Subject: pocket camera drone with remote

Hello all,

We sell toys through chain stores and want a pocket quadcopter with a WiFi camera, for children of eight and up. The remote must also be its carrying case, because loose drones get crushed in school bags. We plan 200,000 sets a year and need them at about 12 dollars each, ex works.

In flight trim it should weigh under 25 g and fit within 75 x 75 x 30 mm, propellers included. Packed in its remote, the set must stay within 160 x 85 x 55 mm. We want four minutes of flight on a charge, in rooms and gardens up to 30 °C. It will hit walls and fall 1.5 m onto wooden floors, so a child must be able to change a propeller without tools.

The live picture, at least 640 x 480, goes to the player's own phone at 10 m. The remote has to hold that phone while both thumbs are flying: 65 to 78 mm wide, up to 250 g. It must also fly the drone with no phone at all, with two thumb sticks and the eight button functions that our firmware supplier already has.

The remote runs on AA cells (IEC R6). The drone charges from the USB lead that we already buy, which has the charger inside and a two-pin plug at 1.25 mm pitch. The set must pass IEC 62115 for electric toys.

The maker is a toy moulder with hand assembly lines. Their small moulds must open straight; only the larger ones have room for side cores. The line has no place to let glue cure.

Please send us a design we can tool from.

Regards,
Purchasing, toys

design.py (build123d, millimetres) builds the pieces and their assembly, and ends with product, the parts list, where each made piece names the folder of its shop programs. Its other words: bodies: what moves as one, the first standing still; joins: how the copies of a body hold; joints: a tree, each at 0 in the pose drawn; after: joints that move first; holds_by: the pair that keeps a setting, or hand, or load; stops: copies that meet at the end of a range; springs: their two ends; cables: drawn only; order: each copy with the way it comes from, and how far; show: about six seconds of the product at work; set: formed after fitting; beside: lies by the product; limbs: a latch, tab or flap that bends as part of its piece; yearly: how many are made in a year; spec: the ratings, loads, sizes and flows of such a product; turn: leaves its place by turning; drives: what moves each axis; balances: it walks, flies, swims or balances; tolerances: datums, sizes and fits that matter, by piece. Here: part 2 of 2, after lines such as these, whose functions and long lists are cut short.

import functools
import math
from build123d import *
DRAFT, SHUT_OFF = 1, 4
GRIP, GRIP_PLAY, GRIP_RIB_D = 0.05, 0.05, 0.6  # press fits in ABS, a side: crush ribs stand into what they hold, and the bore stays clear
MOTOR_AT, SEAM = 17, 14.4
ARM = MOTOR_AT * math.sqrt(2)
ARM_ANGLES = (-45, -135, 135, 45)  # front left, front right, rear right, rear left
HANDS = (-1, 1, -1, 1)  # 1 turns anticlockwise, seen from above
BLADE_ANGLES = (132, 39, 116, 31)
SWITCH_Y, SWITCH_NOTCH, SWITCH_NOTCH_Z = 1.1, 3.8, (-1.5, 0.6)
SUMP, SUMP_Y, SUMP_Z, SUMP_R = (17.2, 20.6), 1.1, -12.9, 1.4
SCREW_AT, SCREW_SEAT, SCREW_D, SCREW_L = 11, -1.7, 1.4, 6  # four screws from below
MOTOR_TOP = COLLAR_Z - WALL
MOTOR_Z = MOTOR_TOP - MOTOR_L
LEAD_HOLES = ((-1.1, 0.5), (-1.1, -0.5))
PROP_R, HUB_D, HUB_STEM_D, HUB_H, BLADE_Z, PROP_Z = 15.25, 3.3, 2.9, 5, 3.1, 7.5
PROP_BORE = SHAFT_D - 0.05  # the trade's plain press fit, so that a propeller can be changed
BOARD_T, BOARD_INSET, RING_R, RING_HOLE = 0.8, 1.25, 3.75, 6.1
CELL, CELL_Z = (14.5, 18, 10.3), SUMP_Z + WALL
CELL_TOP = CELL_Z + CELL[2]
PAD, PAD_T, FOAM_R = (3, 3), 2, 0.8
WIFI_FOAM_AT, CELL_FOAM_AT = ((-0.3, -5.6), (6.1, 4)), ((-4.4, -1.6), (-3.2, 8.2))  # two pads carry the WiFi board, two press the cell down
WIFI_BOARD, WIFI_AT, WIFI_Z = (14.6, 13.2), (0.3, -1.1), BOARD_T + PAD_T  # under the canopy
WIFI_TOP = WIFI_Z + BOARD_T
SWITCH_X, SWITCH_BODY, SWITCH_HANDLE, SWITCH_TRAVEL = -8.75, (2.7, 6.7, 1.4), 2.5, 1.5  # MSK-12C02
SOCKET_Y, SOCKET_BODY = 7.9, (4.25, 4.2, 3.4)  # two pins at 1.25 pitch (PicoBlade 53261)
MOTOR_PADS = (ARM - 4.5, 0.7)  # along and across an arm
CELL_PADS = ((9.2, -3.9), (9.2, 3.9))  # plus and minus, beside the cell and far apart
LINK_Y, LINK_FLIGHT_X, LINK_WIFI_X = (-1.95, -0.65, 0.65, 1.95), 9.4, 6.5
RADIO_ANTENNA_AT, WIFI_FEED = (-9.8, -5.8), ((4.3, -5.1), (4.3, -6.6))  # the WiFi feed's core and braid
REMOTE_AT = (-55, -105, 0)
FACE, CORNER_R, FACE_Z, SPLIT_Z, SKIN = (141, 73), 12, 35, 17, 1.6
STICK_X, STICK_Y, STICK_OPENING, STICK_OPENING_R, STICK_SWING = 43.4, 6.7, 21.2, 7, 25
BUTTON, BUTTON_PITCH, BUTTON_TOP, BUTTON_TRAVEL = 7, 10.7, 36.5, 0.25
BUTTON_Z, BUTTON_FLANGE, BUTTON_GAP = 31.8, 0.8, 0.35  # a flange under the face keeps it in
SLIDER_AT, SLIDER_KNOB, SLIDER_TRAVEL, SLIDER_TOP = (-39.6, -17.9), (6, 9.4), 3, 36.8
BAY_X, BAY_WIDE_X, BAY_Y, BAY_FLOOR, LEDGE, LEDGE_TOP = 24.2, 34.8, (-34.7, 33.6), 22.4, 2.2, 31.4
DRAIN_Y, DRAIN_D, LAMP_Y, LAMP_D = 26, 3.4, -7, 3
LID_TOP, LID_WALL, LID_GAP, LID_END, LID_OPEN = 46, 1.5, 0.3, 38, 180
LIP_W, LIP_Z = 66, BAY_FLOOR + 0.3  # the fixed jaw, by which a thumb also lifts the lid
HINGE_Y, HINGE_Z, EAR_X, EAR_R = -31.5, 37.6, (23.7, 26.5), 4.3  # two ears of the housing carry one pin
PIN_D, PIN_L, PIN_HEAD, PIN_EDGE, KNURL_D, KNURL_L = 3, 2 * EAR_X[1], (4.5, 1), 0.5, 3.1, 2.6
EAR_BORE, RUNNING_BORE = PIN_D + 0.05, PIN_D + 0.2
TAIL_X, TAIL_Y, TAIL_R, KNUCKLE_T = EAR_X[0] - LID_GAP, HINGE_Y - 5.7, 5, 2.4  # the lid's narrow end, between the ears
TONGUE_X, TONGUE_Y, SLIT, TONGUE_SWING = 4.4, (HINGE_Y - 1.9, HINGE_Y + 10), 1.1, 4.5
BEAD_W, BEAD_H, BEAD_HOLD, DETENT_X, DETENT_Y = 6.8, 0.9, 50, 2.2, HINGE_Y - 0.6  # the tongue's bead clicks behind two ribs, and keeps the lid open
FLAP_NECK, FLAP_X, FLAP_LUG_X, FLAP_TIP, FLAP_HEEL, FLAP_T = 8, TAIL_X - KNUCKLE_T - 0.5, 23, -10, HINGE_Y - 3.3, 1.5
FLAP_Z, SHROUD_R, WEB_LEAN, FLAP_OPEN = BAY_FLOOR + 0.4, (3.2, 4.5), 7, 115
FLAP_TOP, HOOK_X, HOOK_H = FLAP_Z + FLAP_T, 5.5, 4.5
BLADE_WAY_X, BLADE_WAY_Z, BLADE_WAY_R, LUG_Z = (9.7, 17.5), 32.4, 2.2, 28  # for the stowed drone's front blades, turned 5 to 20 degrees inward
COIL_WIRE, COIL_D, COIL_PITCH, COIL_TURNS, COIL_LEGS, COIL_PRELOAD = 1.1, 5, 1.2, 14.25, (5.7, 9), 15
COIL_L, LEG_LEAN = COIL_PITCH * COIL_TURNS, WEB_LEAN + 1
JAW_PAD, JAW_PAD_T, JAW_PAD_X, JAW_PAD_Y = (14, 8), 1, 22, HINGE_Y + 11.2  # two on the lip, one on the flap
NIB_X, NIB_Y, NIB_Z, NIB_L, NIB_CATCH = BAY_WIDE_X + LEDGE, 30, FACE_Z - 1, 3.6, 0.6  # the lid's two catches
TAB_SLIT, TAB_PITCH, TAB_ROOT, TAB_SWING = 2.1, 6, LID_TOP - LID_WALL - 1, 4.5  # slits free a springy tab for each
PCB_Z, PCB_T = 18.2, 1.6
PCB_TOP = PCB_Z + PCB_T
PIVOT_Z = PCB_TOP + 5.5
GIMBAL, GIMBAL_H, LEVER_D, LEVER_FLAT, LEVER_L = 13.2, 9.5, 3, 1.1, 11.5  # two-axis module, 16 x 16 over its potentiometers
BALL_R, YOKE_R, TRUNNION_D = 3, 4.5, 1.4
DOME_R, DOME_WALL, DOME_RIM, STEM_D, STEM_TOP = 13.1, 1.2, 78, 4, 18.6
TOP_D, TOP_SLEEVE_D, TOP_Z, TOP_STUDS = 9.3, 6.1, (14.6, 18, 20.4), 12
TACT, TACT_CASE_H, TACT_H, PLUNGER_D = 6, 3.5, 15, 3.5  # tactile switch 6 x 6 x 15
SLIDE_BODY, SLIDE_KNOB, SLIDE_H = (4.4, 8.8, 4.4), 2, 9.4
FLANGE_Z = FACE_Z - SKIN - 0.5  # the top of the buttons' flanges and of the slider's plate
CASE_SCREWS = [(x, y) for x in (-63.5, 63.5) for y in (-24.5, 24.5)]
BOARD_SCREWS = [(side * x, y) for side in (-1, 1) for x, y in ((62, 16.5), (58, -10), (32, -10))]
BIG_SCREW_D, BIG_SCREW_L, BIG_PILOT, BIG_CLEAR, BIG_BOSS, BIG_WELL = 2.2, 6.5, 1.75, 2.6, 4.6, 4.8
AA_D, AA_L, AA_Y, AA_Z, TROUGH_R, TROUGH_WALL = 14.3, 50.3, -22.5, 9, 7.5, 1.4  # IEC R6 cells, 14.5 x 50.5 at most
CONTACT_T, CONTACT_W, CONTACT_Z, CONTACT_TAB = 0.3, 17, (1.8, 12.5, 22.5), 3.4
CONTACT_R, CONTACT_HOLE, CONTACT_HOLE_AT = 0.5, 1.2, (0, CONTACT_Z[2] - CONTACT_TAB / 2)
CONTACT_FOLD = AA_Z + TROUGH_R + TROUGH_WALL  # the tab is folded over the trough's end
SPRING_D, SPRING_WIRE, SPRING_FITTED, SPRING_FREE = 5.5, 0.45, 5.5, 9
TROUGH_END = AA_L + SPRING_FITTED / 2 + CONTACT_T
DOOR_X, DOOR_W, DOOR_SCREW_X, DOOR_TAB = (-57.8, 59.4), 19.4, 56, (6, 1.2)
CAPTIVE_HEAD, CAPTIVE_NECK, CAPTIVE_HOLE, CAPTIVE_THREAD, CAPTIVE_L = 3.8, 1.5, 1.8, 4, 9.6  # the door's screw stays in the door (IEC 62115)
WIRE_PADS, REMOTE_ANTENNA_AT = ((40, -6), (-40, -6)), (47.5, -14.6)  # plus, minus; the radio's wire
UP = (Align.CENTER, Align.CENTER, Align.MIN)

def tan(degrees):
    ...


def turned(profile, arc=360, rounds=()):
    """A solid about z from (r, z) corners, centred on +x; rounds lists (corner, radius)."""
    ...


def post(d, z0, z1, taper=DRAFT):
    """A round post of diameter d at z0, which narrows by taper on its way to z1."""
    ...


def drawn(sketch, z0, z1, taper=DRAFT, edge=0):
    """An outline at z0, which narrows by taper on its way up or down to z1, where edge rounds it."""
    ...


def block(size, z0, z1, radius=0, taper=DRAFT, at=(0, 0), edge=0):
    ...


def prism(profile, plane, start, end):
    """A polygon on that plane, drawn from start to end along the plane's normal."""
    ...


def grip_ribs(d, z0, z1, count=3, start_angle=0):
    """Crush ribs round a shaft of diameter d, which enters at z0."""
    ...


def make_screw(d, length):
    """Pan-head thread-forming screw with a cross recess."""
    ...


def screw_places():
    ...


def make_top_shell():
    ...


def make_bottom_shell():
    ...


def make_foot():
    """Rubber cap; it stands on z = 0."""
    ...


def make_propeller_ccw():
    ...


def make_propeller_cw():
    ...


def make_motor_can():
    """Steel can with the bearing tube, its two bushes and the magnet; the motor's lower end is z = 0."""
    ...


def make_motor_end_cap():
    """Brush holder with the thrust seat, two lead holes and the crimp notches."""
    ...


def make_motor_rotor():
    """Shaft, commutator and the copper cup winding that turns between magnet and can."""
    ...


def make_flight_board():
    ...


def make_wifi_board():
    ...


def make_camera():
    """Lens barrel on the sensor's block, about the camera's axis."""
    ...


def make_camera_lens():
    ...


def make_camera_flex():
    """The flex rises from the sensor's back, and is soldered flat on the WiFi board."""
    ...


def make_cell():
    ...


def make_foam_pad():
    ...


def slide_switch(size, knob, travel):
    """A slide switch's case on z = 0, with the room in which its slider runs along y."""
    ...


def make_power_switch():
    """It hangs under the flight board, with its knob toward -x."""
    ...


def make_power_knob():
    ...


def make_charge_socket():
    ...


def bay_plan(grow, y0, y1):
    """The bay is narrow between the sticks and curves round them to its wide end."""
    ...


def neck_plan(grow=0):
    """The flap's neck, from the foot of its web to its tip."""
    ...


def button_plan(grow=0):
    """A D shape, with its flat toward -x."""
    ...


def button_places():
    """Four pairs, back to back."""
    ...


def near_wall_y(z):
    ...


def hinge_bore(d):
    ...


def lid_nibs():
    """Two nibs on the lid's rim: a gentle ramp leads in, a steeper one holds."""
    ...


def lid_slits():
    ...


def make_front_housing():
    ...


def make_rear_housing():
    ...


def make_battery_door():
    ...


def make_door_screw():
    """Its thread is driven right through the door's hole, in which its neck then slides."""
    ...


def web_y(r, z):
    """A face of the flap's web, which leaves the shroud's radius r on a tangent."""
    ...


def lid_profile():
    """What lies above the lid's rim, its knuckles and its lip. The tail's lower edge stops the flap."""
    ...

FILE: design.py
def lid_body(inset):
    """Hood and tail. Open, the hood's two shoulders lie against the housing's near wall."""
    lean, shoulder = (LEDGE_TOP - LIP_Z) * tan(DRAFT), 2 * HINGE_Y - near_wall_y(2 * HINGE_Z - LIP_Z)
    start, end = TAIL_Y - (HINGE_Z - LIP_Z) * tan(DRAFT) + inset, shoulder + 4
    with BuildSketch() as plan:
        add(bay_plan(LEDGE - LID_GAP + lean - inset, shoulder + inset, LID_END + lean - inset))
        fillet(plan.vertices().group_by(Axis.Y)[-1], 1.8 - inset)
    with BuildPart() as tail:
        add(block((2 * (TAIL_X + lean - inset * KNUCKLE_T / LID_WALL), end - start), LIP_Z, LID_TOP - inset, at=(0, (start + end) / 2)))
        fillet(tail.edges().group_by(Axis.Z)[-1].sort_by(Axis.Y)[0], TAIL_R - inset)
    with BuildPart() as body:
        add(drawn(plan.sketch, LIP_Z, LID_TOP - inset))
        if not inset:
            chamfer([edge for edge in body.edges().group_by(Axis.Z)[-1] if edge.center().Y > end], 0.6)
        add(tail.part)
    return body.part


def leg_slots():
    """One seats the spring's leg; the other lets the flap's leg pass."""
    top, width = HINGE_Z + (COIL_D + COIL_WIRE) / 2, COIL_WIRE + 0.3
    return [block((width, 4), top, LEDGE_TOP, taper=-SHUT_OFF, at=(x, TAIL_Y + LID_WALL / 2)) for x in (-COIL_L / 2, COIL_L / 2)]


@functools.cache
def make_lid():
    """A clear hood over the bay, with the phone's fixed jaw at its free end and the detent's tongue over the hinge."""
    tip, root = TONGUE_Y
    flank = 2 * HINGE_Y - DETENT_Y - 0.02 + LID_GAP / tan(BEAD_HOLD)
    crest = flank - BEAD_H / tan(BEAD_HOLD)
    with BuildPart() as lid:
        add(lid_body(0))
        add(lid_body(LID_WALL), mode=Mode.SUBTRACT)
        add(lid_profile(), mode=Mode.INTERSECT)
        add(lid_nibs())
        add(prism(((flank, LID_TOP - 0.5), (flank, LID_TOP), (crest, LID_TOP + BEAD_H), (crest - 0.3, LID_TOP + BEAD_H), (tip + 0.3, LID_TOP - 0.5)), Plane.YZ, -BEAD_W / 2, BEAD_W / 2))
        with BuildSketch(Plane.XY.offset(LID_TOP)):
            with Locations((0, root)):
                Rectangle(2 * TONGUE_X + SLIT, root - tip + SLIT, align=(Align.CENTER, Align.MAX))
                Rectangle(2 * TONGUE_X - SLIT, root - tip, align=(Align.CENTER, Align.MAX), mode=Mode.SUBTRACT)
        extrude(amount=-2 * LID_WALL, mode=Mode.SUBTRACT)
        add([hinge_bore(RUNNING_BORE), lid_slits(), *leg_slots()], mode=Mode.SUBTRACT)
    return lid.part


def flap_profile(r, heel=FLAP_HEEL, low=FLAP_Z):
    """All that lies under the flap's roof, shroud and web, whose face has the radius r."""
    with BuildPart() as body:
        with BuildSketch(Plane.YZ):
            with BuildLine():
                shroud = CenterArc((HINGE_Y, HINGE_Z), r, WEB_LEAN, 90 - WEB_LEAN)
                Polyline(shroud @ 1, (heel, HINGE_Z + r), (heel, low), (web_y(r, low), low), shroud @ 0)
            make_face()
        extrude(amount=FACE[0], both=True)
    return body.part


def flap_eyes(inner_x):
    """The flap's two ends round the pin, from inner_x outward."""
    roof = HINGE_Z + SHROUD_R[0]
    with BuildPart() as eyes:
        with BuildSketch(Plane.YZ):
            with BuildLine():
                eye = CenterArc((HINGE_Y, HINGE_Z), PIN_D, 186, 114)
                Polyline(eye @ 1, (web_y(SHROUD_R[0] + 0.4, HINGE_Z - 1.3), HINGE_Z - 1.3), (HINGE_Y + 2.4, roof), (FLAP_HEEL, roof), eye @ 0)
            make_face()
        extrude(amount=FACE[0], both=True)
        add(block((2 * inner_x, FACE[1]), HINGE_Z - PIN_D, LID_TOP, at=(0, HINGE_Y)), mode=Mode.SUBTRACT)
    return eyes.part


def blade_ways():
    """Two notches in the flap's web, open under the lugs, which pass the stowed drone's front blades as the lid swings."""
    inner, outer = BLADE_WAY_X
    with BuildPart() as ways:
        with BuildSketch(Plane.XZ) as notch:
            Polygon((inner, FLAP_Z), (FLAP_LUG_X + 1, FLAP_Z), (FLAP_LUG_X + 0.5, LUG_Z), (outer + 1, LUG_Z), (outer, BLADE_WAY_Z),
                    (inner + (BLADE_WAY_Z - FLAP_Z) * tan(SHUT_OFF), BLADE_WAY_Z), align=None)
            fillet(notch.vertices().group_by(Axis.Y)[-1], BLADE_WAY_R)
        extrude(amount=-FLAP_HEEL)
        mirror(about=Plane.YZ)
    return ways.part


def make_phone_flap():
    """The swinging jaw. Its shroud covers the spring; web and neck make a V for the phone's edge, and two lugs rest under the lid's rim."""
    inner, outer = SHROUD_R
    with BuildPart() as flap:
        add(flap_profile(outer))
        add(flap_profile(inner), mode=Mode.SUBTRACT)
        add(flap_eyes(FLAP_X - FLAP_T - 0.2))
        add(block((2 * FLAP_X, FACE[1]), LEDGE_TOP, LID_TOP, at=(0, HINGE_Y)) + block((2 * FLAP_LUG_X, FACE[1]), FLAP_Z, LEDGE_TOP, at=(0, HINGE_Y)), mode=Mode.INTERSECT)
        add(blade_ways(), mode=Mode.SUBTRACT)
        add(drawn(neck_plan(), FLAP_Z, FLAP_TOP, 0))
        add([block((SLIT, 4.8), HINGE_Z + outer, LEDGE_TOP, at=(x, HINGE_Y + 0.9)) for x in (-TONGUE_X, TONGUE_X)], mode=Mode.SUBTRACT)
        for x in (-HOOK_X, HOOK_X):
            add(prism(((FLAP_TIP - 2.4, FLAP_TOP), (FLAP_TIP - 0.2, FLAP_TOP), (FLAP_TIP - 0.3, FLAP_TOP + HOOK_H), (FLAP_TIP - 1.5, FLAP_TOP + HOOK_H),
                       (FLAP_TIP - 1.7, FLAP_TOP + 0.7), (FLAP_TIP - 2.4, FLAP_TOP + 0.7)), Plane.YZ, x - 2, x + 2)
                & block((3, 8), FLAP_TOP, FLAP_TOP + HOOK_H, at=(x, FLAP_TIP)))
        add(hinge_bore(RUNNING_BORE), mode=Mode.SUBTRACT)
    return flap.part


def coil_tips():
    """The ends of the spring's legs, about the hinge: one lies level in the lid's slot, the other along the flap's web."""
    along_web = Vector(-COIL_L / 2, COIL_D / 2, -COIL_LEGS[1]).rotate(Axis.X, LEG_LEAN)
    return Vector(COIL_L / 2, -COIL_LEGS[0], COIL_D / 2), along_web


def make_clamp_spring():
    r, wire_r = COIL_D / 2, COIL_WIRE / 2
    roots = Vector(COIL_L / 2, 0, r), Vector(-COIL_L / 2, r, 0).rotate(Axis.X, LEG_LEAN)
    with BuildPart() as spring:
        with Locations(Rot(0, 90, 0)):
            Cylinder(r + wire_r + 0.01, COIL_L + COIL_WIRE + 0.02)
            Cylinder(r - wire_r - 0.01, COIL_L + 2 * COIL_WIRE, mode=Mode.SUBTRACT)
        for root, tip in zip(roots, coil_tips()):
            with BuildSketch(Plane(root, z_dir=tip - root)):
                Circle(wire_r)
            extrude(amount=(tip - root).length)
    return spring.part


def pin_profile():
    r, land, (head_d, head_h) = PIN_D / 2, KNURL_D / 2, PIN_HEAD
    return (0, -PIN_L), (r - 0.4, -PIN_L), (r, 1.2 - PIN_L), (r, -KNURL_L - 0.2), (land, -KNURL_L), (land, 0), (head_d / 2, 0), (head_d / 2, head_h), (0, head_h)


def make_hinge_pin():
    """Headed pin, whose knurl bites in the first ear; the shank points to -z."""
    with BuildPart() as pin:
        add(turned(pin_profile(), rounds=((7, PIN_EDGE),)))
    return pin.part


def make_jaw_pad():
    with BuildPart() as pad:
        add(block(JAW_PAD, 0, JAW_PAD_T, FOAM_R, 0))
    return pad.part


# ================================================================ the remote's controls
def lever_section(grow=0):
    with BuildSketch() as section:
        Circle(LEVER_D / 2 + grow)
        Rectangle(2 * (LEVER_FLAT + grow), LEVER_D + 1, mode=Mode.INTERSECT)
    return section.sketch


def trunnions(reach, grow=0):
    """A pin through the pivot, along x."""
    return post(TRUNNION_D + 2 * grow, -reach - grow, reach + grow, 0).rotate(Axis.Y, 90)


def make_stick_frame():
    """Frame and two potentiometers of a stick module, about its pivot."""
    low = PCB_TOP - PIVOT_Z
    with BuildPart() as frame:
        add(block((GIMBAL, GIMBAL), low, low + GIMBAL_H, 0.8, 0))
        for turn in (0, -90):
            add(block((2.8, 9.4), low, low + GIMBAL_H, taper=0, at=(GIMBAL / 2 + 1.4, 0), edge=1).rotate(Axis.Z, turn))
        Sphere(YOKE_R + 0.1, mode=Mode.SUBTRACT)
        neck = (LEVER_D / 2) / math.cos(math.radians(STICK_SWING))
        add([turned(((0, 0), (neck, 0), (neck + 5 * tan(STICK_SWING), 5), (0, 5))), trunnions(GIMBAL / 2 - 0.3, 0.03)], mode=Mode.SUBTRACT)
    return frame.part


def make_stick_yoke():
    """The ring that tilts in the frame about x, and bears the lever about y."""
    with BuildPart() as yoke:
        Sphere(YOKE_R)
        Box(GIMBAL, GIMBAL, TRUNNION_D + 1, mode=Mode.INTERSECT)
        add(trunnions(GIMBAL / 2 - 0.3))
        Sphere(BALL_R + 0.05, mode=Mode.SUBTRACT)
        add(trunnions(GIMBAL / 2, 0.03).rotate(Axis.Z, 90), mode=Mode.SUBTRACT)
    return yoke.part


def make_stick_lever():
    with BuildPart() as lever:
        Sphere(BALL_R)
        Cylinder(LEVER_D / 2, 7, align=UP)
        add([drawn(lever_section(), 7, LEVER_L, 0), trunnions(YOKE_R - 0.15).rotate(Axis.Z, 90)])
    return lever.part


def make_stick_dome():
    """It covers the stick's opening from below; its origin is the stick's pivot."""
    inner, rim_z = DOME_R - DOME_WALL, DOME_R * math.cos(math.radians(DOME_RIM))
    with BuildPart() as dome:
        with BuildSketch(Plane.XZ):
            Circle(DOME_R)
            Circle(inner, mode=Mode.SUBTRACT)
            with Locations((0, rim_z)):
                Rectangle(DOME_R, DOME_R, align=(Align.MIN, Align.MIN), mode=Mode.INTERSECT)
        revolve(axis=Axis.Z)
        add(turned(((0, 7.5), (2.6, 7.5), (2.7, inner), (STEM_D / 2 + 0.6, inner + 0.2), (STEM_D / 2 + 0.55, TOP_Z[0]), (STEM_D / 2, TOP_Z[0]),
                    (STEM_D / 2 - 0.04, STEM_TOP - 0.4), (STEM_D / 2 - 0.35, STEM_TOP), (0, STEM_TOP))))
        add([drawn(lever_section(GRIP_PLAY), 7.5, LEVER_L, 0), post(1.7, LEVER_L, STEM_TOP - 1.3)], mode=Mode.SUBTRACT)
        add([grip_ribs(2 * LEVER_FLAT, 7.5, LEVER_L, 2), grip_ribs(LEVER_D, 7.5, LEVER_L, 2, 90)])
    return dome.part


def make_stick_top():
    """Thumb pad with a ring of studs round a dish, on a sleeve."""
    low, under, top = TOP_Z
    bore, sleeve, r = STEM_D / 2 + GRIP_PLAY, TOP_SLEEVE_D / 2, TOP_D / 2
    with BuildPart() as pad:
        add(turned(((bore, low), (sleeve - 0.05, low), (sleeve, under), (r, under + 0.7), (r - 0.05, top), (2.1, top), (1.5, top - 0.6),
                    (0, top - 0.7), (0, STEM_TOP), (bore - 0.04, STEM_TOP)), rounds=((4, 0.4),)))
        add(grip_ribs(STEM_D, low, STEM_TOP))
        with PolarLocations(r - 1.25, TOP_STUDS):
            add(post(1.3, top - 0.1, top + 0.6, 25))
    return pad.part


def make_button():
    """A cap that is pressed onto its switch's plunger."""
    bore, seat = PLUNGER_D / 2 + GRIP_PLAY, PCB_TOP + TACT_H
    with BuildPart() as button:
        add([drawn(button_plan(), BUTTON_Z, BUTTON_TOP, edge=0.4), drawn(button_plan(BUTTON_FLANGE), BUTTON_Z, FLANGE_Z)])
        add(turned(((0, BUTTON_Z), (bore + 0.3, BUTTON_Z), (bore, BUTTON_Z + 0.4), (bore, seat), (0, seat))), mode=Mode.SUBTRACT)
        add(grip_ribs(PLUNGER_D, BUTTON_Z + 0.4, seat))
    return button.part


def make_tact_switch():
    neck, roof = PLUNGER_D / 2 + 0.04, TACT_CASE_H - 0.3
    with BuildPart() as case:
        add(block((TACT, TACT), 0, TACT_CASE_H, 0.4, 0))
        add(turned(((0, 1), (neck + 0.6, 1), (neck + 0.6, roof), (neck, roof), (neck, TACT_CASE_H), (0, TACT_CASE_H))), mode=Mode.SUBTRACT)
        with Locations((0, 0, TACT_CASE_H)), GridLocations(4.2, 4.2, 2, 2):
            Cylinder(0.5, 0.4, align=UP)
    return case.part


def make_tact_plunger():
    r, low, roof = PLUNGER_D / 2, 1 + BUTTON_TRAVEL, TACT_CASE_H - 0.3
    with BuildPart() as plunger:
        add(turned(((0, low), (r + 0.6, low), (r + 0.6, roof), (r, roof), (r, TACT_H - 0.2), (r - 0.2, TACT_H), (0, TACT_H))))
    return plunger.part


def make_slide_switch():
    with BuildPart() as case:
        add(slide_switch(SLIDE_BODY, SLIDE_KNOB, SLIDER_TRAVEL))
        with Locations((0, 0, 1)):
            Box(SLIDE_KNOB + 0.1, SLIDE_KNOB + SLIDER_TRAVEL + 0.1, SLIDE_BODY[2], align=UP, mode=Mode.SUBTRACT)
    return case.part


def make_slide_knob():
    with BuildPart() as knob:
        with Locations((0, 0, 0.23)):
            Box(SLIDE_BODY[0] - 0.66, SLIDE_KNOB + 1.1, SLIDE_BODY[2] - 0.46, align=UP)
            Box(SLIDE_KNOB, SLIDE_KNOB, SLIDE_H - 0.23, align=UP)
    return knob.part


def make_slider():
    """Ribbed knob, a plate that covers the slot, and a socket for the switch's knob."""
    width, length = SLIDER_KNOB
    plate, grip = FLANGE_Z, PCB_TOP + SLIDE_H
    with BuildPart() as slider:
        with BuildSketch(Plane.XY.offset(plate)):
            SlotOverall(length, width, rotation=90)
        extrude(amount=SLIDER_TOP - plate, taper=DRAFT)
        fillet(slider.edges().group_by(Axis.Z)[-1], 0.5)
        with Locations((0, 0, SLIDER_TOP)), GridLocations(0, 1, 1, 7):
            add(prism(((-0.35, 0.01), (0.35, 0.01), (0, -0.3)), Plane.YZ, -width, width), mode=Mode.SUBTRACT)
        add(block((width + 2.6, length + 2 * SLIDER_TRAVEL + 2), plate - 1.2, plate, 1.5, 0))
        add(post(SLIDE_KNOB + 3, plate - 1.2, grip - 2.8))
        add([block([SLIDE_KNOB + 2 * GRIP_PLAY] * 2, grip - 2.8, grip, taper=0), post(1.6, grip, SLIDER_TOP - 1.6)], mode=Mode.SUBTRACT)
        add(grip_ribs(SLIDE_KNOB, grip - 2.8, grip, 4))
    return slider.part


# ================================================================ the remote's electrics
def remote_board_plan():
    """Two wings, and a bridge under the bay's floor with a tongue for the lamp."""
    half = [(0, -30), (49, -30), (49, -13.5), (67.3, -13.5), (67.3, 20.5), (60, 20.5), (60, 33.6), (24.5, 33.6), (24.5, -15.2), (8, -15.2), (8, -4.9), (0, -4.9)]
    with BuildSketch() as plan:
        Polygon(*half[1:-1], *[(-x, y) for x, y in half[-2:0:-1]], align=None)
        fillet(plan.vertices(), 1)
        with Locations(*BOARD_SCREWS):
            Circle(BIG_CLEAR / 2, mode=Mode.SUBTRACT)
    return plan.sketch


def make_remote_board():
    with BuildPart() as board:
        extrude(remote_board_plan(), PCB_T)
    return board.part


def make_lamp():
    r = LAMP_D / 2
    with BuildPart() as lamp:
        add(turned(((0, 0), (r + 0.4, 0), (r + 0.4, 1), (r, 1), (r, 5.2), (0, 5.2)), rounds=((4, 1.4),)))
    return lamp.part


def contact_outline():
    """(across, up) corners of a contact plate with its solder tab."""
    (low, shoulder, top), w, tab = CONTACT_Z, CONTACT_W / 2, CONTACT_TAB / 2
    return [(-w, low), (w, low), (w, shoulder), (tab, shoulder), (tab, top), (-tab, top), (-tab, shoulder), (-w, shoulder)]


def flat_contact():
    with BuildPart() as contact:
        with BuildSketch() as flat:
            Polygon(*contact_outline(), align=None)
            fillet(flat.vertices(), CONTACT_R)
            with Locations(CONTACT_HOLE_AT):
                Circle(CONTACT_HOLE / 2, mode=Mode.SUBTRACT)
        extrude(amount=CONTACT_T)
    return contact.part


def make_battery_contact():
    """The plate as fitted, with its tab folded toward its back."""
    r, flat = CONTACT_T, flat_contact()
    straight = CONTACT_FOLD - r + 0.1
    fold_end = straight + math.pi / 2 * (r + CONTACT_T / 2)
    with BuildPart() as contact:
        add(split(flat, Plane.XZ.offset(-straight), Keep.TOP, mode=Mode.PRIVATE))
        revolve(contact.faces().sort_by(Axis.Y)[-1], Axis((0, straight, -r), (-1, 0, 0)), 90)
        add(split(flat, Plane.XZ.offset(-fold_end), Keep.BOTTOM, mode=Mode.PRIVATE).translate((0, -fold_end, 0)).rotate(Axis.X, -90).translate((0, straight + r, -r)))
    return contact.part


def make_battery_spring():
    with BuildPart() as spring:
        Cylinder(SPRING_D / 2, SPRING_FITTED, align=UP)
        Cylinder(SPRING_D / 2 - SPRING_WIRE, SPRING_FITTED, align=UP, mode=Mode.SUBTRACT)
    return spring.part


def make_aa_cell():
    r = AA_D / 2
    with BuildPart() as cell:
        add(turned(((0, 0), (r - 0.4, 0), (r, 0.5), (r, AA_L - 1.7), (r - 0.4, AA_L - 1.2), (2.55, AA_L - 1.2), (2.55, AA_L), (0, AA_L))))
    return cell.part


# ================================================================ places
DRONE, REMOTE = Pos(0, 0, SEAM), Pos(REMOTE_AT)
PODS = [DRONE * Rot(0, 0, angle) * Pos(ARM, 0, 0) for angle in ARM_ANGLES]
MOTORS = [pod * Pos(0, 0, MOTOR_Z) for pod in PODS]
HUBS = [pod * Location((0, 0, PROP_Z), blade - arm) for pod, blade, arm in zip(PODS, BLADE_ANGLES, ARM_ANGLES)]
PIVOTS = [REMOTE * Pos(side * STICK_X, STICK_Y, PIVOT_Z) for side in (-1, 1)]
KEYS = [REMOTE * place for place in button_places()]
SLIDER, HINGE = REMOTE * Pos(*SLIDER_AT), REMOTE * Pos(0, HINGE_Y, HINGE_Z)
LIP = REMOTE * Pos(0, LID_END - LID_WALL, LEDGE_TOP) * Rot(90 + DRAFT, 0, 0)
FLIP, ALONG_X = Rot(180, 0, 0), Rot(0, 90, 0)
CELLS_START = CONTACT_T - TROUGH_END + SPRING_FITTED

if __name__ == "__main__":
    can, end_cap, rotor, cw, ccw, foot = make_motor_can(), make_motor_end_cap(), make_motor_rotor(), make_propeller_cw(), make_propeller_ccw(), make_foot()
    small_screw, big_screw, foam, jaw_pad = make_screw(SCREW_D, SCREW_L), make_screw(BIG_SCREW_D, BIG_SCREW_L), make_foam_pad(), make_jaw_pad()
    frame, yoke, lever, dome, top, button = make_stick_frame(), make_stick_yoke(), make_stick_lever(), make_stick_dome(), make_stick_top(), make_button()
    tact, plunger, contact, aa_cell = make_tact_switch(), make_tact_plunger(), make_battery_contact(), make_aa_cell()
    assembly = Compound(children=[
        DRONE * make_top_shell(),  # Top shell-1
        DRONE * make_bottom_shell(),  # Bottom shell-1
        *[place * can for place in MOTORS],  # Motor can
        *[place * end_cap for place in MOTORS],  # Motor end cap
        *[place * rotor for place in MOTORS],  # Motor rotor
        *[place * cw for place, hand in zip(HUBS, HANDS) if hand < 0],  # Propeller CW
        *[place * ccw for place, hand in zip(HUBS, HANDS) if hand > 0],  # Propeller CCW
        *[pod * Pos(0, 0, -SEAM) * foot for pod in PODS],  # Foot
        DRONE * make_flight_board(),  # Flight board-1
        DRONE * Pos(SWITCH_X, SWITCH_Y) * make_power_switch(),  # Power switch-1
        DRONE * Pos(SWITCH_X, SWITCH_Y + SWITCH_TRAVEL / 2) * make_power_knob(),  # Power knob-1
        DRONE * Pos(0, SOCKET_Y, BOARD_T) * make_charge_socket(),  # Charge socket-1
        DRONE * Pos(0, 0, WIFI_Z) * make_wifi_board(),  # WiFi board-1
        DRONE * make_camera(),  # Camera-1
        DRONE * make_camera_lens(),  # Camera lens-1
        DRONE * make_camera_flex(),  # Camera flex-1
        *[DRONE * Pos(x, y, BOARD_T) * foam for x, y in WIFI_FOAM_AT],  # Foam pad
        *[DRONE * Pos(x, y, -PAD_T) * foam for x, y in CELL_FOAM_AT],  # Foam pad
        DRONE * Pos(0, SUMP_Y, CELL_Z) * make_cell(),  # LiPo battery-1
        *[DRONE * place * Pos(0, 0, SCREW_SEAT) * FLIP * small_screw for place in screw_places().locations],  # Shell screw
        REMOTE * make_front_housing(),  # Remote front-1
        REMOTE * make_rear_housing(),  # Remote back-1
        REMOTE * make_lid(),  # Lid-1
        REMOTE * make_phone_flap(),  # Phone flap-1
        HINGE * Pos(PIN_L / 2, 0, 0) * ALONG_X * make_hinge_pin(),  # Hinge pin-1
        HINGE * make_clamp_spring(),  # Clamp spring-1
        *[LIP * Pos(x, (LIP_Z - LEDGE_TOP) / 2) * jaw_pad for x in (-JAW_PAD_X, JAW_PAD_X)],  # Jaw pad
        REMOTE * Pos(0, JAW_PAD_Y, FLAP_TOP) * jaw_pad,  # Jaw pad-3
        REMOTE * Pos(0, 0, PCB_Z) * make_remote_board(),  # Remote board-1
        *[place * frame for place in PIVOTS],  # Stick frame
        *[place * yoke for place in PIVOTS],  # Stick yoke
        *[place * lever for place in PIVOTS],  # Stick lever
        *[place * dome for place in PIVOTS],  # Stick dome
        *[place * top for place in PIVOTS],  # Stick top
        *[place * button for place in KEYS],  # Button
        *[place * Pos(0, 0, PCB_TOP) * tact for place in KEYS],  # Tact switch
        *[place * Pos(0, 0, PCB_TOP) * plunger for place in KEYS],  # Tact plunger
        SLIDER * Pos(0, 0, PCB_TOP) * make_slide_switch(),  # Slide switch-1
        SLIDER * Pos(0, -SLIDER_TRAVEL / 2, PCB_TOP) * make_slide_knob(),  # Slide knob-1
        SLIDER * Pos(0, -SLIDER_TRAVEL / 2) * make_slider(),  # Slider-1
        REMOTE * Pos(0, LAMP_Y, PCB_TOP) * make_lamp(),  # Lamp-1
        *[REMOTE * Location((side * TROUGH_END, AA_Y), 90 + 90 * side) * Plane.YZ.location * contact for side in (-1, 1)],  # Battery contact
        REMOTE * Pos(CONTACT_T - TROUGH_END, AA_Y, AA_Z) * ALONG_X * make_battery_spring(),  # Battery spring-1
        *[REMOTE * Pos(CELLS_START + k * AA_L, AA_Y, AA_Z) * ALONG_X * aa_cell for k in range(2)],  # AA cell
        REMOTE * make_battery_door(),  # Battery door-1
        REMOTE * Pos(DOOR_SCREW_X, AA_Y) * FLIP * make_door_screw(),  # Door screw-1
        *[REMOTE * Pos(x, y, PCB_Z) * FLIP * big_screw for x, y in BOARD_SCREWS],  # Remote screw
        *[REMOTE * Pos(x, y, SPLIT_Z - SKIN) * FLIP * big_screw for x, y in CASE_SCREWS],  # Remote screw
    ])


# ================================================================ the product
def at(place, x=0, y=0, z=0):
    return [round(v, 3) for v in (place * Pos(x, y, z)).position]


def copies(name, count, first=1):
    return [f"{name}-{k}" for k in range(first, first + count)]


def wire(d, colour, *points):
    """Each point: its place, where it lies in that place, and the way the wire runs there."""
    way = lambda place, v: [round(b - a, 3) for a, b in zip(at(place), at(place, *v))]
    return {"d": d, "finish": f"{colour} plastic", "through": [["frame", at(place, *p), way(place, v)] for place, p, v in points]}


def motor_lead(pod, side, colour):
    x, y = LEAD_HOLES[0]
    return wire(0.35, colour, (pod, (x, side * y, MOTOR_Z), (-0.4, 0, -1)), (pod, (-2.25, side * y, MOTOR_Z - 1), (-1, 0, 0)), (pod, (-3.4, side * y, MOTOR_Z + 0.1), (-0.25, 0, 1)),
                (pod, (MOTOR_PADS[0] - ARM, side * MOTOR_PADS[1], 0), (-0.1, 0, 1)))


def link_wire(y, colour):
    """An arch from the WiFi board down to the flight board; both its lands lie open from above."""
    return wire(0.35, colour, (DRONE, (LINK_WIFI_X, y, WIFI_TOP), (1, 0, 0.8)), (DRONE, (LINK_WIFI_X + 1.5, y, WIFI_TOP + 0.55), (1, 0, -0.2)),
                (DRONE, (LINK_FLIGHT_X, y, WIFI_Z - 0.3), (0.2, 0, -1)), (DRONE, (LINK_FLIGHT_X, y, BOARD_T), DOWNWARD))


def battery_wire(side, pad, colour):
    """From a contact's tab to the board's underside, in a loop that lets the housing's halves lie side by side."""
    loop = (((TROUGH_END + CONTACT_HOLE_AT[1] - CONTACT_FOLD, AA_Y, CONTACT_FOLD + 0.4), (0, 1, 1)), ((56.8, -16, 16), (0, 0.8, -1)), ((56, -4, 7), (-0.2, 1, -0.2)),
            ((54, 16, 6), (0, 1, 0)), ((47, 23, 6), (-1, 0, 0)), ((40, 16, 6), (0, -1, 0)), ((40, 0, 8), (0, -1, 0.5)))
    return wire(1, colour, *((REMOTE, (side * x, y, z), (side * u, v, w)) for (x, y, z), (u, v, w) in loop), (REMOTE, (*pad, PCB_Z), UPWARD))


def moulded(folder, material, finish):
    return {"folder": folder, "material": material, "finish": finish}


# Wires, as places and directions. The WiFi antenna is a micro coax: down beside the camera, along the front left arm, down the duct, under the motor
# and out of a slot; these bends are all its strain relief. Its braid screens it from boards and motor leads, and ends under the motor
WIFI_FEED_WAY = (((4.2, -7.6, WIFI_TOP + 0.35), (0, -1, -0.1)), ((4, -9.4, 1.4), (0, -0.1, -1)), ((6.2, -9.9, -1.35), (1, -0.45, 0)))

WIFI_ANTENNA = (((-8.5, -2.25, -0.45), (1, 0.05, 0)), ((-5.8, -1.1, -1.15), (1, 0.6, -0.6)), ((-4, 0, -3.4), (0.3, 0, -1)),
                ((-3.45, 0, -5.3), (0.35, 0, -1)), ((-1.7, 0.7, -6.45), (0.7, 0.7, -0.2)), ((0, 1.6, -6.7), (1, 0, 0)), ((2.7, 0.1, -6.45), (1, -0.3, -0.1)),
                ((3.7, 0, -8.2), (0.2, 0, -1)), ((4.2, 0, -11.8), (0.1, 0, -1)))
RADIO_ANTENNA = (((-9.2, -2, 2.4), (0, 1, 0)), ((-9, 4.5, 2.5), (0.1, 1, 0.1)), ((-5.5, 7.8, 4), (1, 0, 0.3)), ((0, 7, 4.65), (1, 0, 0)), ((6.5, 7.8, 4), (1, 0.2, -0.2)))
# The cell's leads are long enough to be soldered with the cell held aside
CELL_LEADS = ((((CELL[0] / 2, 8.6, -4.6), (0.9, -1, 0)), ((7.95, 4.5, -4.4), (0, -1, 0.2)), ((8, -1.2, -1.9), (0.1, -1, 0.5))),
              (((-1, 9.4, CELL_TOP), (1, -0.1, 0.8)), ((3, 8, -1.05), (1, -0.6, 0)), ((6.4, 5, -1.1), (1, -0.7, 0))))
REMOTE_ANTENNA = (((51, -15.5, 4.5), (1, -0.2, 0.3)), ((63, -16, 6), (1, 0.2, 0)), ((67, -7, 6), (0, 1, 0)))

WHITE, ORANGE = "#f2f2f0 plastic", "#ff5a14 plastic"
MOTOR = "coreless brushed DC motor 612, 3.7 V 2.6 W, 50000 rpm"
CAMERA = "camera module 0.3 MP (640 x 480) with lens and flex"
DRONE_SWITCH, REMOTE_SWITCH = "slide switch MSK-12C02, 50 mA, 2.5 mm handle", "slide switch SPDT, 3 mm travel, 0.3 A"
STICK, KEY = "joystick module 16 x 16, two 10k potentiometers, centring springs", "tactile switch 6 x 6 x 15, 1.6 N, with its own spring dome"
ROTORS = ("front left rotor", "front right rotor", "rear right rotor", "rear left rotor")
PROPELLERS = ("Propeller CW-1", "Propeller CCW-1", "Propeller CW-2", "Propeller CCW-2")
STICKS = (("throttle", "yaw"), ("pitch", "roll"))  # each stick's axes: about x, about y
BUTTONS = [f"button {k + 1}" for k in range(len(KEYS))]
CATCHES = ("left catch", "right catch")
RAMPED_ASIDE = {**dict.fromkeys(CATCHES, TAB_SWING), "detent": TONGUE_SWING}
UPWARD, DOWNWARD = [0, 0, 1], [0, 0, -1]
REMOTE_COUNTS = {"Remote front": 1, "Remote back": 1, "Lid": 1, "Phone flap": 1, "Hinge pin": 1, "Clamp spring": 1, "Jaw pad": 3, "Remote board": 1,
                 "Stick frame": 2, "Stick yoke": 2, "Stick lever": 2, "Stick dome": 2, "Stick top": 2, "Button": 8, "Tact switch": 8, "Tact plunger": 8,
                 "Slide switch": 1, "Slide knob": 1, "Slider": 1, "Lamp": 1, "Battery contact": 2, "Battery spring": 1, "AA cell": 2,
                 "Battery door": 1, "Door screw": 1, "Remote screw": len(BOARD_SCREWS) + len(CASE_SCREWS)}

product = {
    "name": "Pocket WiFi camera quadcopter toy with its remote",
    "yearly": 200000,
    "pieces": {
        "Top shell": moulded("top_shell", "ABS", "#4cc6e8 plastic"),
        "Bottom shell": moulded("bottom_shell", "ABS", WHITE),
        "Propeller CW": moulded("propeller_cw", "PA6", WHITE),
        "Propeller CCW": moulded("propeller_ccw", "PA6", WHITE),
        "Foot": moulded("foot", "TPE", "black rubber"),
        "Flight board": {"folder": "flight_board", "material": "FR4", "finish": "red plastic"},
        "WiFi board": {"folder": "wifi_board", "material": "FR4", "finish": "green plastic"},
        "Foam pad": {"folder": "foam_pad", "material": "foam", "finish": "dark grey foam"},
        "Motor can": {"bought": MOTOR, "material": "steel", "finish": "nickel", "grams": 1.3},
        "Motor end cap": {"bought": MOTOR, "material": "PA6", "finish": "black plastic", "grams": 0.07},
        "Motor rotor": {"bought": MOTOR, "material": "copper", "finish": "copper", "grams": 0.33},
        "Camera": {"bought": CAMERA, "finish": "black plastic", "grams": 0.3},
        "Camera lens": {"bought": CAMERA, "material": "acrylic", "finish": "#141c30 plastic"},
        "Camera flex": {"bought": CAMERA, "finish": "#c8861e plastic"},
        # Its thermistor works on its own protection board, so two leads are all that it has
        "LiPo battery": {"bought": "LiPo pouch cell 3.7 V 0.15 Ah 25C, 50C in bursts, with protection circuit and thermistor", "finish": "aluminium", "grams": 4.8},
        "Power switch": {"bought": DRONE_SWITCH, "finish": "nickel", "grams": 0.09},
        "Power knob": {"bought": DRONE_SWITCH, "finish": "#a08448 plastic"},
        "Charge socket": {"bought": "charging socket, 2 pins at 1.25 pitch (PicoBlade 53261-0271)", "finish": "#e8e0c8 plastic", "grams": 0.11},
        "Shell screw": {"bought": f"TAPPING {SCREW_D}x{SCREW_L}"},
        "Remote front": moulded("remote_front", "ABS", WHITE),
        "Remote back": moulded("remote_back", "ABS", WHITE),
        "Battery door": moulded("battery_door", "ABS", WHITE),
        "Lid": moulded("lid", "PC", "clear"),
        "Phone flap": moulded("phone_flap", "ABS", WHITE),
        "Hinge pin": {"folder": "hinge_pin", "material": "cold-heading steel C10C", "finish": "nickel"},
        "Clamp spring": {"folder": "clamp_spring", "material": "spring steel", "finish": "zinc steel"},
        "Jaw pad": {"folder": "jaw_pad", "material": "foam", "finish": "white foam"},
        "Stick dome": moulded("stick_dome", "ABS", ORANGE),
        "Stick top": moulded("stick_top", "ABS", ORANGE),
        "Button": moulded("button", "ABS", ORANGE),
        "Slider": moulded("slider", "ABS", ORANGE),
        "Remote board": {"folder": "remote_board", "material": "FR4", "finish": "green plastic"},
        "Battery contact": {"folder": "battery_contact", "material": "steel DC01", "finish": "nickel", "set": True},
        "Battery spring": {"folder": "battery_spring", "material": "spring steel", "finish": "nickel"},
        "Stick frame": {"bought": STICK, "finish": "zinc steel", "grams": 3.5},
        "Stick yoke": {"bought": STICK, "material": "acetal (POM)", "finish": "white plastic"},
        "Stick lever": {"bought": STICK, "material": "acetal (POM)", "finish": "black plastic"},
        "Tact switch": {"bought": KEY, "finish": "zinc steel", "grams": 0.2},
        "Tact plunger": {"bought": KEY, "finish": "black plastic"},
        "Slide switch": {"bought": REMOTE_SWITCH, "finish": "zinc steel", "grams": 0.4},
        "Slide knob": {"bought": REMOTE_SWITCH, "finish": "black plastic"},
        "Lamp": {"bought": "red LED 3 mm, 2 V 5 mA", "finish": "#a01828 plastic"},
        "AA cell": {"bought": "CELL AA", "finish": "#303038 plastic", "grams": 23},
        "Remote screw": {"bought": f"TAPPING {BIG_SCREW_D}x{BIG_SCREW_L}"},
        "Door screw": {"bought": f"captive countersunk thread-forming screw {BIG_SCREW_D} x {CAPTIVE_L}, necked, cross recess", "material": "steel", "finish": "zinc steel",
                       "threads": [{"male": True, "d": BIG_SCREW_D, "pitch": -0.8, "from": [0, 0, CAPTIVE_THREAD - CAPTIVE_L], "to": [0, 0, -CAPTIVE_L]}]},
    },
    "bodies": {
        "frame": ["Top shell-1"],
        **{name: [f"Motor rotor-{k + 1}", PROPELLERS[k]] for k, name in enumerate(ROTORS)},
        "power knob": ["Power knob-1"],
        **{name: [f"Stick yoke-{k + 1}"] for k, (name, _) in enumerate(STICKS)},
        **{name: [f"Stick lever-{k + 1}", f"Stick dome-{k + 1}", f"Stick top-{k + 1}"] for k, (_, name) in enumerate(STICKS)},
        **{name: [f"Tact plunger-{k + 1}", f"Button-{k + 1}"] for k, name in enumerate(BUTTONS)},
        "slider": ["Slide knob-1", "Slider-1"],
        "lid": ["Lid-1", *copies("Jaw pad", 2)],
        "flap": ["Phone flap-1", "Jaw pad-3"],
    },
    "joins": [
        ["Bottom shell-1", "Top shell-1", "snap"],
        *[[can, "Top shell-1", "press"] for can in copies("Motor can", 4)],
        *[[propeller, rotor, "press"] for propeller, rotor in zip(PROPELLERS, copies("Motor rotor", 4))],
        *[[foot, "Bottom shell-1", "press"] for foot in copies("Foot", 4)],
        ["Power switch-1", "Flight board-1", "solder"], ["Charge socket-1", "Flight board-1", "solder"], ["Camera flex-1", "WiFi board-1", "solder"],
        # All pads are self-adhesive
        *[[pad, "Flight board-1", "glue"] for pad in copies("Foam pad", 4)], *[[pad, "WiFi board-1", "glue"] for pad in copies("Foam pad", 2)],
        *[[pad, jaw, "glue"] for pad, jaw in zip(copies("Jaw pad", 3), ("Lid-1", "Lid-1", "Phone flap-1"))],
        ["Hinge pin-1", "Remote front-1", "press"],
        *[[f"Stick {a}-{k}", f"Stick {b}-{k}", "press"] for k in (1, 2) for a, b in (("dome", "lever"), ("top", "dome"))],
        ["Slider-1", "Slide knob-1", "press"],
        *[[button, plunger, "press"] for button, plunger in zip(copies("Button", 8), copies("Tact plunger", 8))],
        *[[part, "Remote board-1", "solder"] for part in (*copies("Stick frame", 2), *copies("Tact switch", 8), "Slide switch-1", "Lamp-1")],
        ["Battery spring-1", "Battery contact-1", "solder"],
        *[[contact, "Remote back-1", "stake"] for contact in copies("Battery contact", 2)],
    ],
    "joints": [
        *[{"name": name, "type": "hinge", "on": "frame", "moves": name, "at": at(pod, z=MOTOR_TOP), "axis": UPWARD} for name, pod in zip(ROTORS, PODS)],
        {"name": "power", "type": "slide", "on": "frame", "moves": "power knob", "at": at(DRONE, SWITCH_X, SWITCH_Y, -SWITCH_BODY[2] / 2), "axis": [0, -1, 0], "range": [0, SWITCH_TRAVEL]},
        *[{"name": name, "type": "hinge", "on": on, "moves": name, "at": at(pivot), "axis": axis, "range": [-STICK_SWING, STICK_SWING]}
          for (outer, inner), pivot in zip(STICKS, PIVOTS) for name, on, axis in ((outer, "frame", [-1, 0, 0]), (inner, outer, [0, 1, 0]))],
        *[{"name": name, "type": "slide", "on": "frame", "moves": name, "at": at(key, z=PCB_TOP + 2), "axis": DOWNWARD, "range": [0, BUTTON_TRAVEL]}
          for name, key in zip(BUTTONS, KEYS)],
        {"name": "slider", "type": "slide", "on": "frame", "moves": "slider", "at": at(SLIDER, z=PCB_TOP + 2), "axis": [0, 1, 0], "range": [0, SLIDER_TRAVEL]},
        # The catches hold the lid shut and the detent holds it open; a hand at its lip ramps them aside
        {"name": "lid", "type": "hinge", "on": "frame", "moves": "lid", "at": at(HINGE), "axis": [1, 0, 0],
         "range": [0, LID_OPEN], "after": RAMPED_ASIDE, "holds_by": ["Lid-1", "Remote front-1"]},
        {"name": "flap", "type": "hinge", "on": "lid", "moves": "flap", "at": at(HINGE), "axis": [-1, 0, 0], "range": [0, FLAP_OPEN], "after": {**RAMPED_ASIDE, "lid": LID_OPEN}},
    ],
    "limbs": [
        *[{"name": name, "of": "Lid-1", "at": at(REMOTE, side * (NIB_X - LID_GAP - LID_WALL / 2), NIB_Y, TAB_ROOT), "axis": [0, side, 0], "range": [0, TAB_SWING],
           "box": [[side * NIB_X - 3, NIB_Y - TAB_PITCH / 2, LEDGE_TOP - 1], [side * NIB_X + 3, NIB_Y + TAB_PITCH / 2, TAB_ROOT]]} for name, side in zip(CATCHES, (-1, 1))],
        {"name": "detent", "of": "Lid-1", "at": at(REMOTE, 0, TONGUE_Y[1], LID_TOP - LID_WALL / 2), "axis": [1, 0, 0], "range": [0, TONGUE_SWING],
         "box": [[-TONGUE_X, TONGUE_Y[0] - SLIT / 2, LID_TOP - 2 * LID_WALL], [TONGUE_X, TONGUE_Y[1], LID_TOP + 2]]},
    ],
    "stops": [*[{"joint": "lid", "at": end, "between": ["Lid-1", "Remote front-1"]} for end in (0, LID_OPEN)],
              *[{"joint": "flap", "at": end, "between": ["Phone flap-1", "Lid-1"]} for end in (0, FLAP_OPEN)]],
    "springs": [{"copy": "Clamp spring-1", "from": ["lid", at(HINGE, *coil_tips()[0])], "to": ["flap", at(HINGE, *coil_tips()[1])]}],
    "drives": [{"joint": name, "by": [f"Motor can-{k + 1}", f"Motor rotor-{k + 1}"], "rated": 0.0003, "peak": 0.0007, "speed": 300000}
               for k, name in enumerate(ROTORS)],
    "balances": True,
    # Bores that grip a steel pin or shaft are held to their core pins' size, and the knurl's size is its least
    "tolerances": {
        "Remote front": {"features": [{"at": [side * sum(EAR_X) / 2, HINGE_Y, HINGE_Z], "d": EAR_BORE, "size": [-0.035, 0.035]} for side in (-1, 1)]},
        "Hinge pin": {"features": [{"at": [KNURL_D / 2, 0, -KNURL_L / 2], "size": [0, 0.045]}]},
        **{name: {"features": [{"at": [0, 0, BLADE_Z / 2], "d": PROP_BORE, "size": [-0.03, 0.03]}]} for name in ("Propeller CW", "Propeller CCW")},
    },
    "beside": [copy for name, count in REMOTE_COUNTS.items() for copy in copies(name, count)],
    # Rails. VBAT: LiPo cell, 3.7 V, on 1.0 leads; it feeds the four motors, and the tail socket charges it. It carries 2 A in the hover, 3.2 A at full throttle
    # (0.7 A a motor), and 5.6 A for a moment as the motors start. The firmware ramps the throttle, and cuts it on a crash or when the cell's voltage dips.
    # VSW: VBAT through MOSFET Q5, 0.36 A, for the WiFi board, regulator U4 and the four arm LEDs; the power switch carries only Q5's gate current, under 1 mA.
    # +3V0: U4, 40 mA, for controller, motion sensor and radio.
    # Motors M1 to M4: MOSFETs Q1 to Q4 with flyback diodes, by two leads each through the pod's duct; no brakes or encoders; with the switch off the gates are pulled low.
    # WiFi board: four link wires (VSW at 0.3 A, ground, serial both ways); its chip runs straight off the cell, and a regulator gives the camera 2.8 V through the flex.
    # Remote: two AA cells, 3 V, 0.1 A at most (with the buzzer), by two wires, a resettable fuse and the slide switch; a diode guards against reversed cells.
    "cables": [
        *[motor_lead(pod, side, colour) for pod, hand in zip(PODS, HANDS) for side, colour in zip((-1, 1), ("red", "blue") if hand < 0 else ("white", "black"))],
        *[wire(1, colour, *((DRONE, *point) for point in way), (DRONE, (*pad, 0), heading))
          for way, pad, heading, colour in zip(CELL_LEADS, CELL_PADS, ((0.4, -0.6, 1), (1, -0.3, 0.6)), ("red", "black"))],
        *[link_wire(y, colour) for y, colour in zip(LINK_Y, ("red", "black", "yellow", "white"))],
        wire(0.65, "black", (DRONE, (*WIFI_FEED[0], WIFI_TOP), (0, -1, 0.3)), *((DRONE, *point) for point in WIFI_FEED_WAY), *((PODS[0], *point) for point in WIFI_ANTENNA)),
        wire(0.5, "white", (DRONE, (*RADIO_ANTENNA_AT, BOARD_T), (0.2, 0.8, 1)), *((DRONE, *point) for point in RADIO_ANTENNA)),
        *[battery_wire(side, pad, colour) for side, pad, colour in zip((1, -1), WIRE_PADS, ("red", "black"))],
        wire(0.8, "white", (REMOTE, (*REMOTE_ANTENNA_AT, PCB_TOP), (0.2, -0.1, 1)), *((REMOTE * Pos(0, 0, PCB_TOP), *point) for point in REMOTE_ANTENNA)),
    ],
    "order": [
        {"put": ["Top shell-1"]},
        *[{"put": [f"Motor can-{k}", f"Motor end cap-{k}", f"Motor rotor-{k}"], "from": DOWNWARD, "travel": 15} for k in range(1, 5)],  # leads toward the middle
        {"group": "chassis", "steps": [
            {"put": ["Flight board-1"]},
            {"put": ["Charge socket-1"], "from": UPWARD, "travel": 5},
            {"put": ["Power switch-1", "Power knob-1"], "from": DOWNWARD, "travel": 5},
            {"put": copies("Foam pad", 2), "from": UPWARD, "travel": 5},
            {"put": copies("Foam pad", 2, 3), "from": DOWNWARD, "travel": 5},
            {"group": "video", "steps": [{"put": ["WiFi board-1"]}, {"put": ["Camera-1", "Camera lens-1", "Camera flex-1"], "from": UPWARD, "travel": 8}]},
            {"put": ["@video"], "from": UPWARD, "travel": 12},
        ]},
        {"put": ["@chassis"], "from": DOWNWARD, "travel": 15},
        {"put": ["LiPo battery-1"], "from": DOWNWARD, "travel": 12},
        {"put": ["Bottom shell-1"], "from": DOWNWARD, "travel": 16},
        {"put": copies("Shell screw", 4), "from": DOWNWARD, "travel": 16},
        {"put": copies("Foot", 4), "from": DOWNWARD, "travel": 7},
        {"put": list(PROPELLERS), "from": UPWARD, "travel": 6},

        {"put": ["Remote front-1"], "from": UPWARD, "travel": 30},
        # The remote is built face down: the flap lies in the lid, the spring in the flap's shroud, and the buttons in their holes
        {"group": "holder", "steps": [
            {"put": ["Lid-1"]},
            {"put": copies("Jaw pad", 2), "from": [0, -1, 0], "travel": 5},
            {"group": "jaw", "steps": [{"put": ["Phone flap-1"]}, {"put": ["Jaw pad-3"], "from": UPWARD, "travel": 8}]},
            {"put": ["@jaw"], "from": DOWNWARD, "travel": 22},
            {"put": ["Clamp spring-1"], "from": DOWNWARD, "travel": 22},
        ]},
        {"put": ["@holder"], "from": UPWARD, "travel": 22},
        {"put": ["Hinge pin-1"], "from": [1, 0, 0], "travel": PIN_L + 2},
        {"put": copies("Button", 8), "from": DOWNWARD, "travel": 22},
        {"group": "controls", "steps": [
            {"put": ["Remote board-1"]},
            *[{"put": [f"Tact switch-{k}", f"Tact plunger-{k}"], "from": UPWARD, "travel": 12} for k in range(1, 9)],
            *[{"put": [f"Stick frame-{k}", f"Stick yoke-{k}", f"Stick lever-{k}"], "from": UPWARD, "travel": 12} for k in (1, 2)],
            {"put": ["Slide switch-1", "Slide knob-1"], "from": UPWARD, "travel": 12},
            {"put": ["Lamp-1"], "from": UPWARD, "travel": 12},
            {"put": [*copies("Stick dome", 2), "Slider-1"], "from": UPWARD, "travel": 12},
        ]},
        {"put": ["@controls"], "from": DOWNWARD, "travel": 32},
        {"put": copies("Remote screw", len(BOARD_SCREWS)), "from": DOWNWARD, "travel": 10},
        {"group": "back", "steps": [
            {"put": ["Remote back-1"]},
            {"group": "minus contact", "steps": [{"put": ["Battery contact-1"]}, {"put": ["Battery spring-1"], "from": [1, 0, 0], "travel": 5}]},
            {"put": ["@minus contact"], "from": DOWNWARD, "travel": 22},
            {"put": ["Battery contact-2"], "from": DOWNWARD, "travel": 22},
        ]},
        {"put": ["@back"], "from": DOWNWARD, "travel": 12},
        {"put": copies("Remote screw", len(CASE_SCREWS), len(BOARD_SCREWS) + 1), "from": DOWNWARD, "travel": 24},
        {"put": copies("Stick top", 2), "from": UPWARD, "travel": 8},
        *[{"put": [cell], "from": DOWNWARD, "travel": 18} for cell in copies("AA cell", 2)],
        {"put": ["Battery door-1"], "turn": {"at": at(REMOTE, DOOR_X[0], AA_Y), "axis": [0, 1, 0], "angle": 30}, "from": DOWNWARD, "travel": 6},
        {"put": ["Door screw-1"], "from": DOWNWARD, "travel": 8},
    ],
    "show": [
        {"move": RAMPED_ASIDE, "seconds": 0.2},
        {"move": {"lid": LID_OPEN, "power": SWITCH_TRAVEL, "slider": SLIDER_TRAVEL}, "light": True, "seconds": 0.8},
        *[{"move": {**{name: hand * 360 * turns for name, hand, turns in zip(ROTORS, HANDS, run)}, **sticks}, "seconds": 1.3, "steady": True} for run, sticks in (
            ((2, 2, 2, 2), {"throttle": STICK_SWING, "flap": 65, **dict.fromkeys(RAMPED_ASIDE, 0)}),  # climb
            ((4, 4, 5, 5), {"throttle": 0, "pitch": STICK_SWING}),  # forward: the rear pair runs faster
            ((7, 6, 8, 7), {"pitch": 0, "yaw": STICK_SWING}),  # yaw: one diagonal runs faster
            ((9, 8, 10, 9), {"yaw": 0}))],  # hover
    ],
    "spec": {"grams": 22, "volts": 3.7, "watts": 7.5, "run_hours": 0.067, "ambient": 30, "use": "toy"},
}
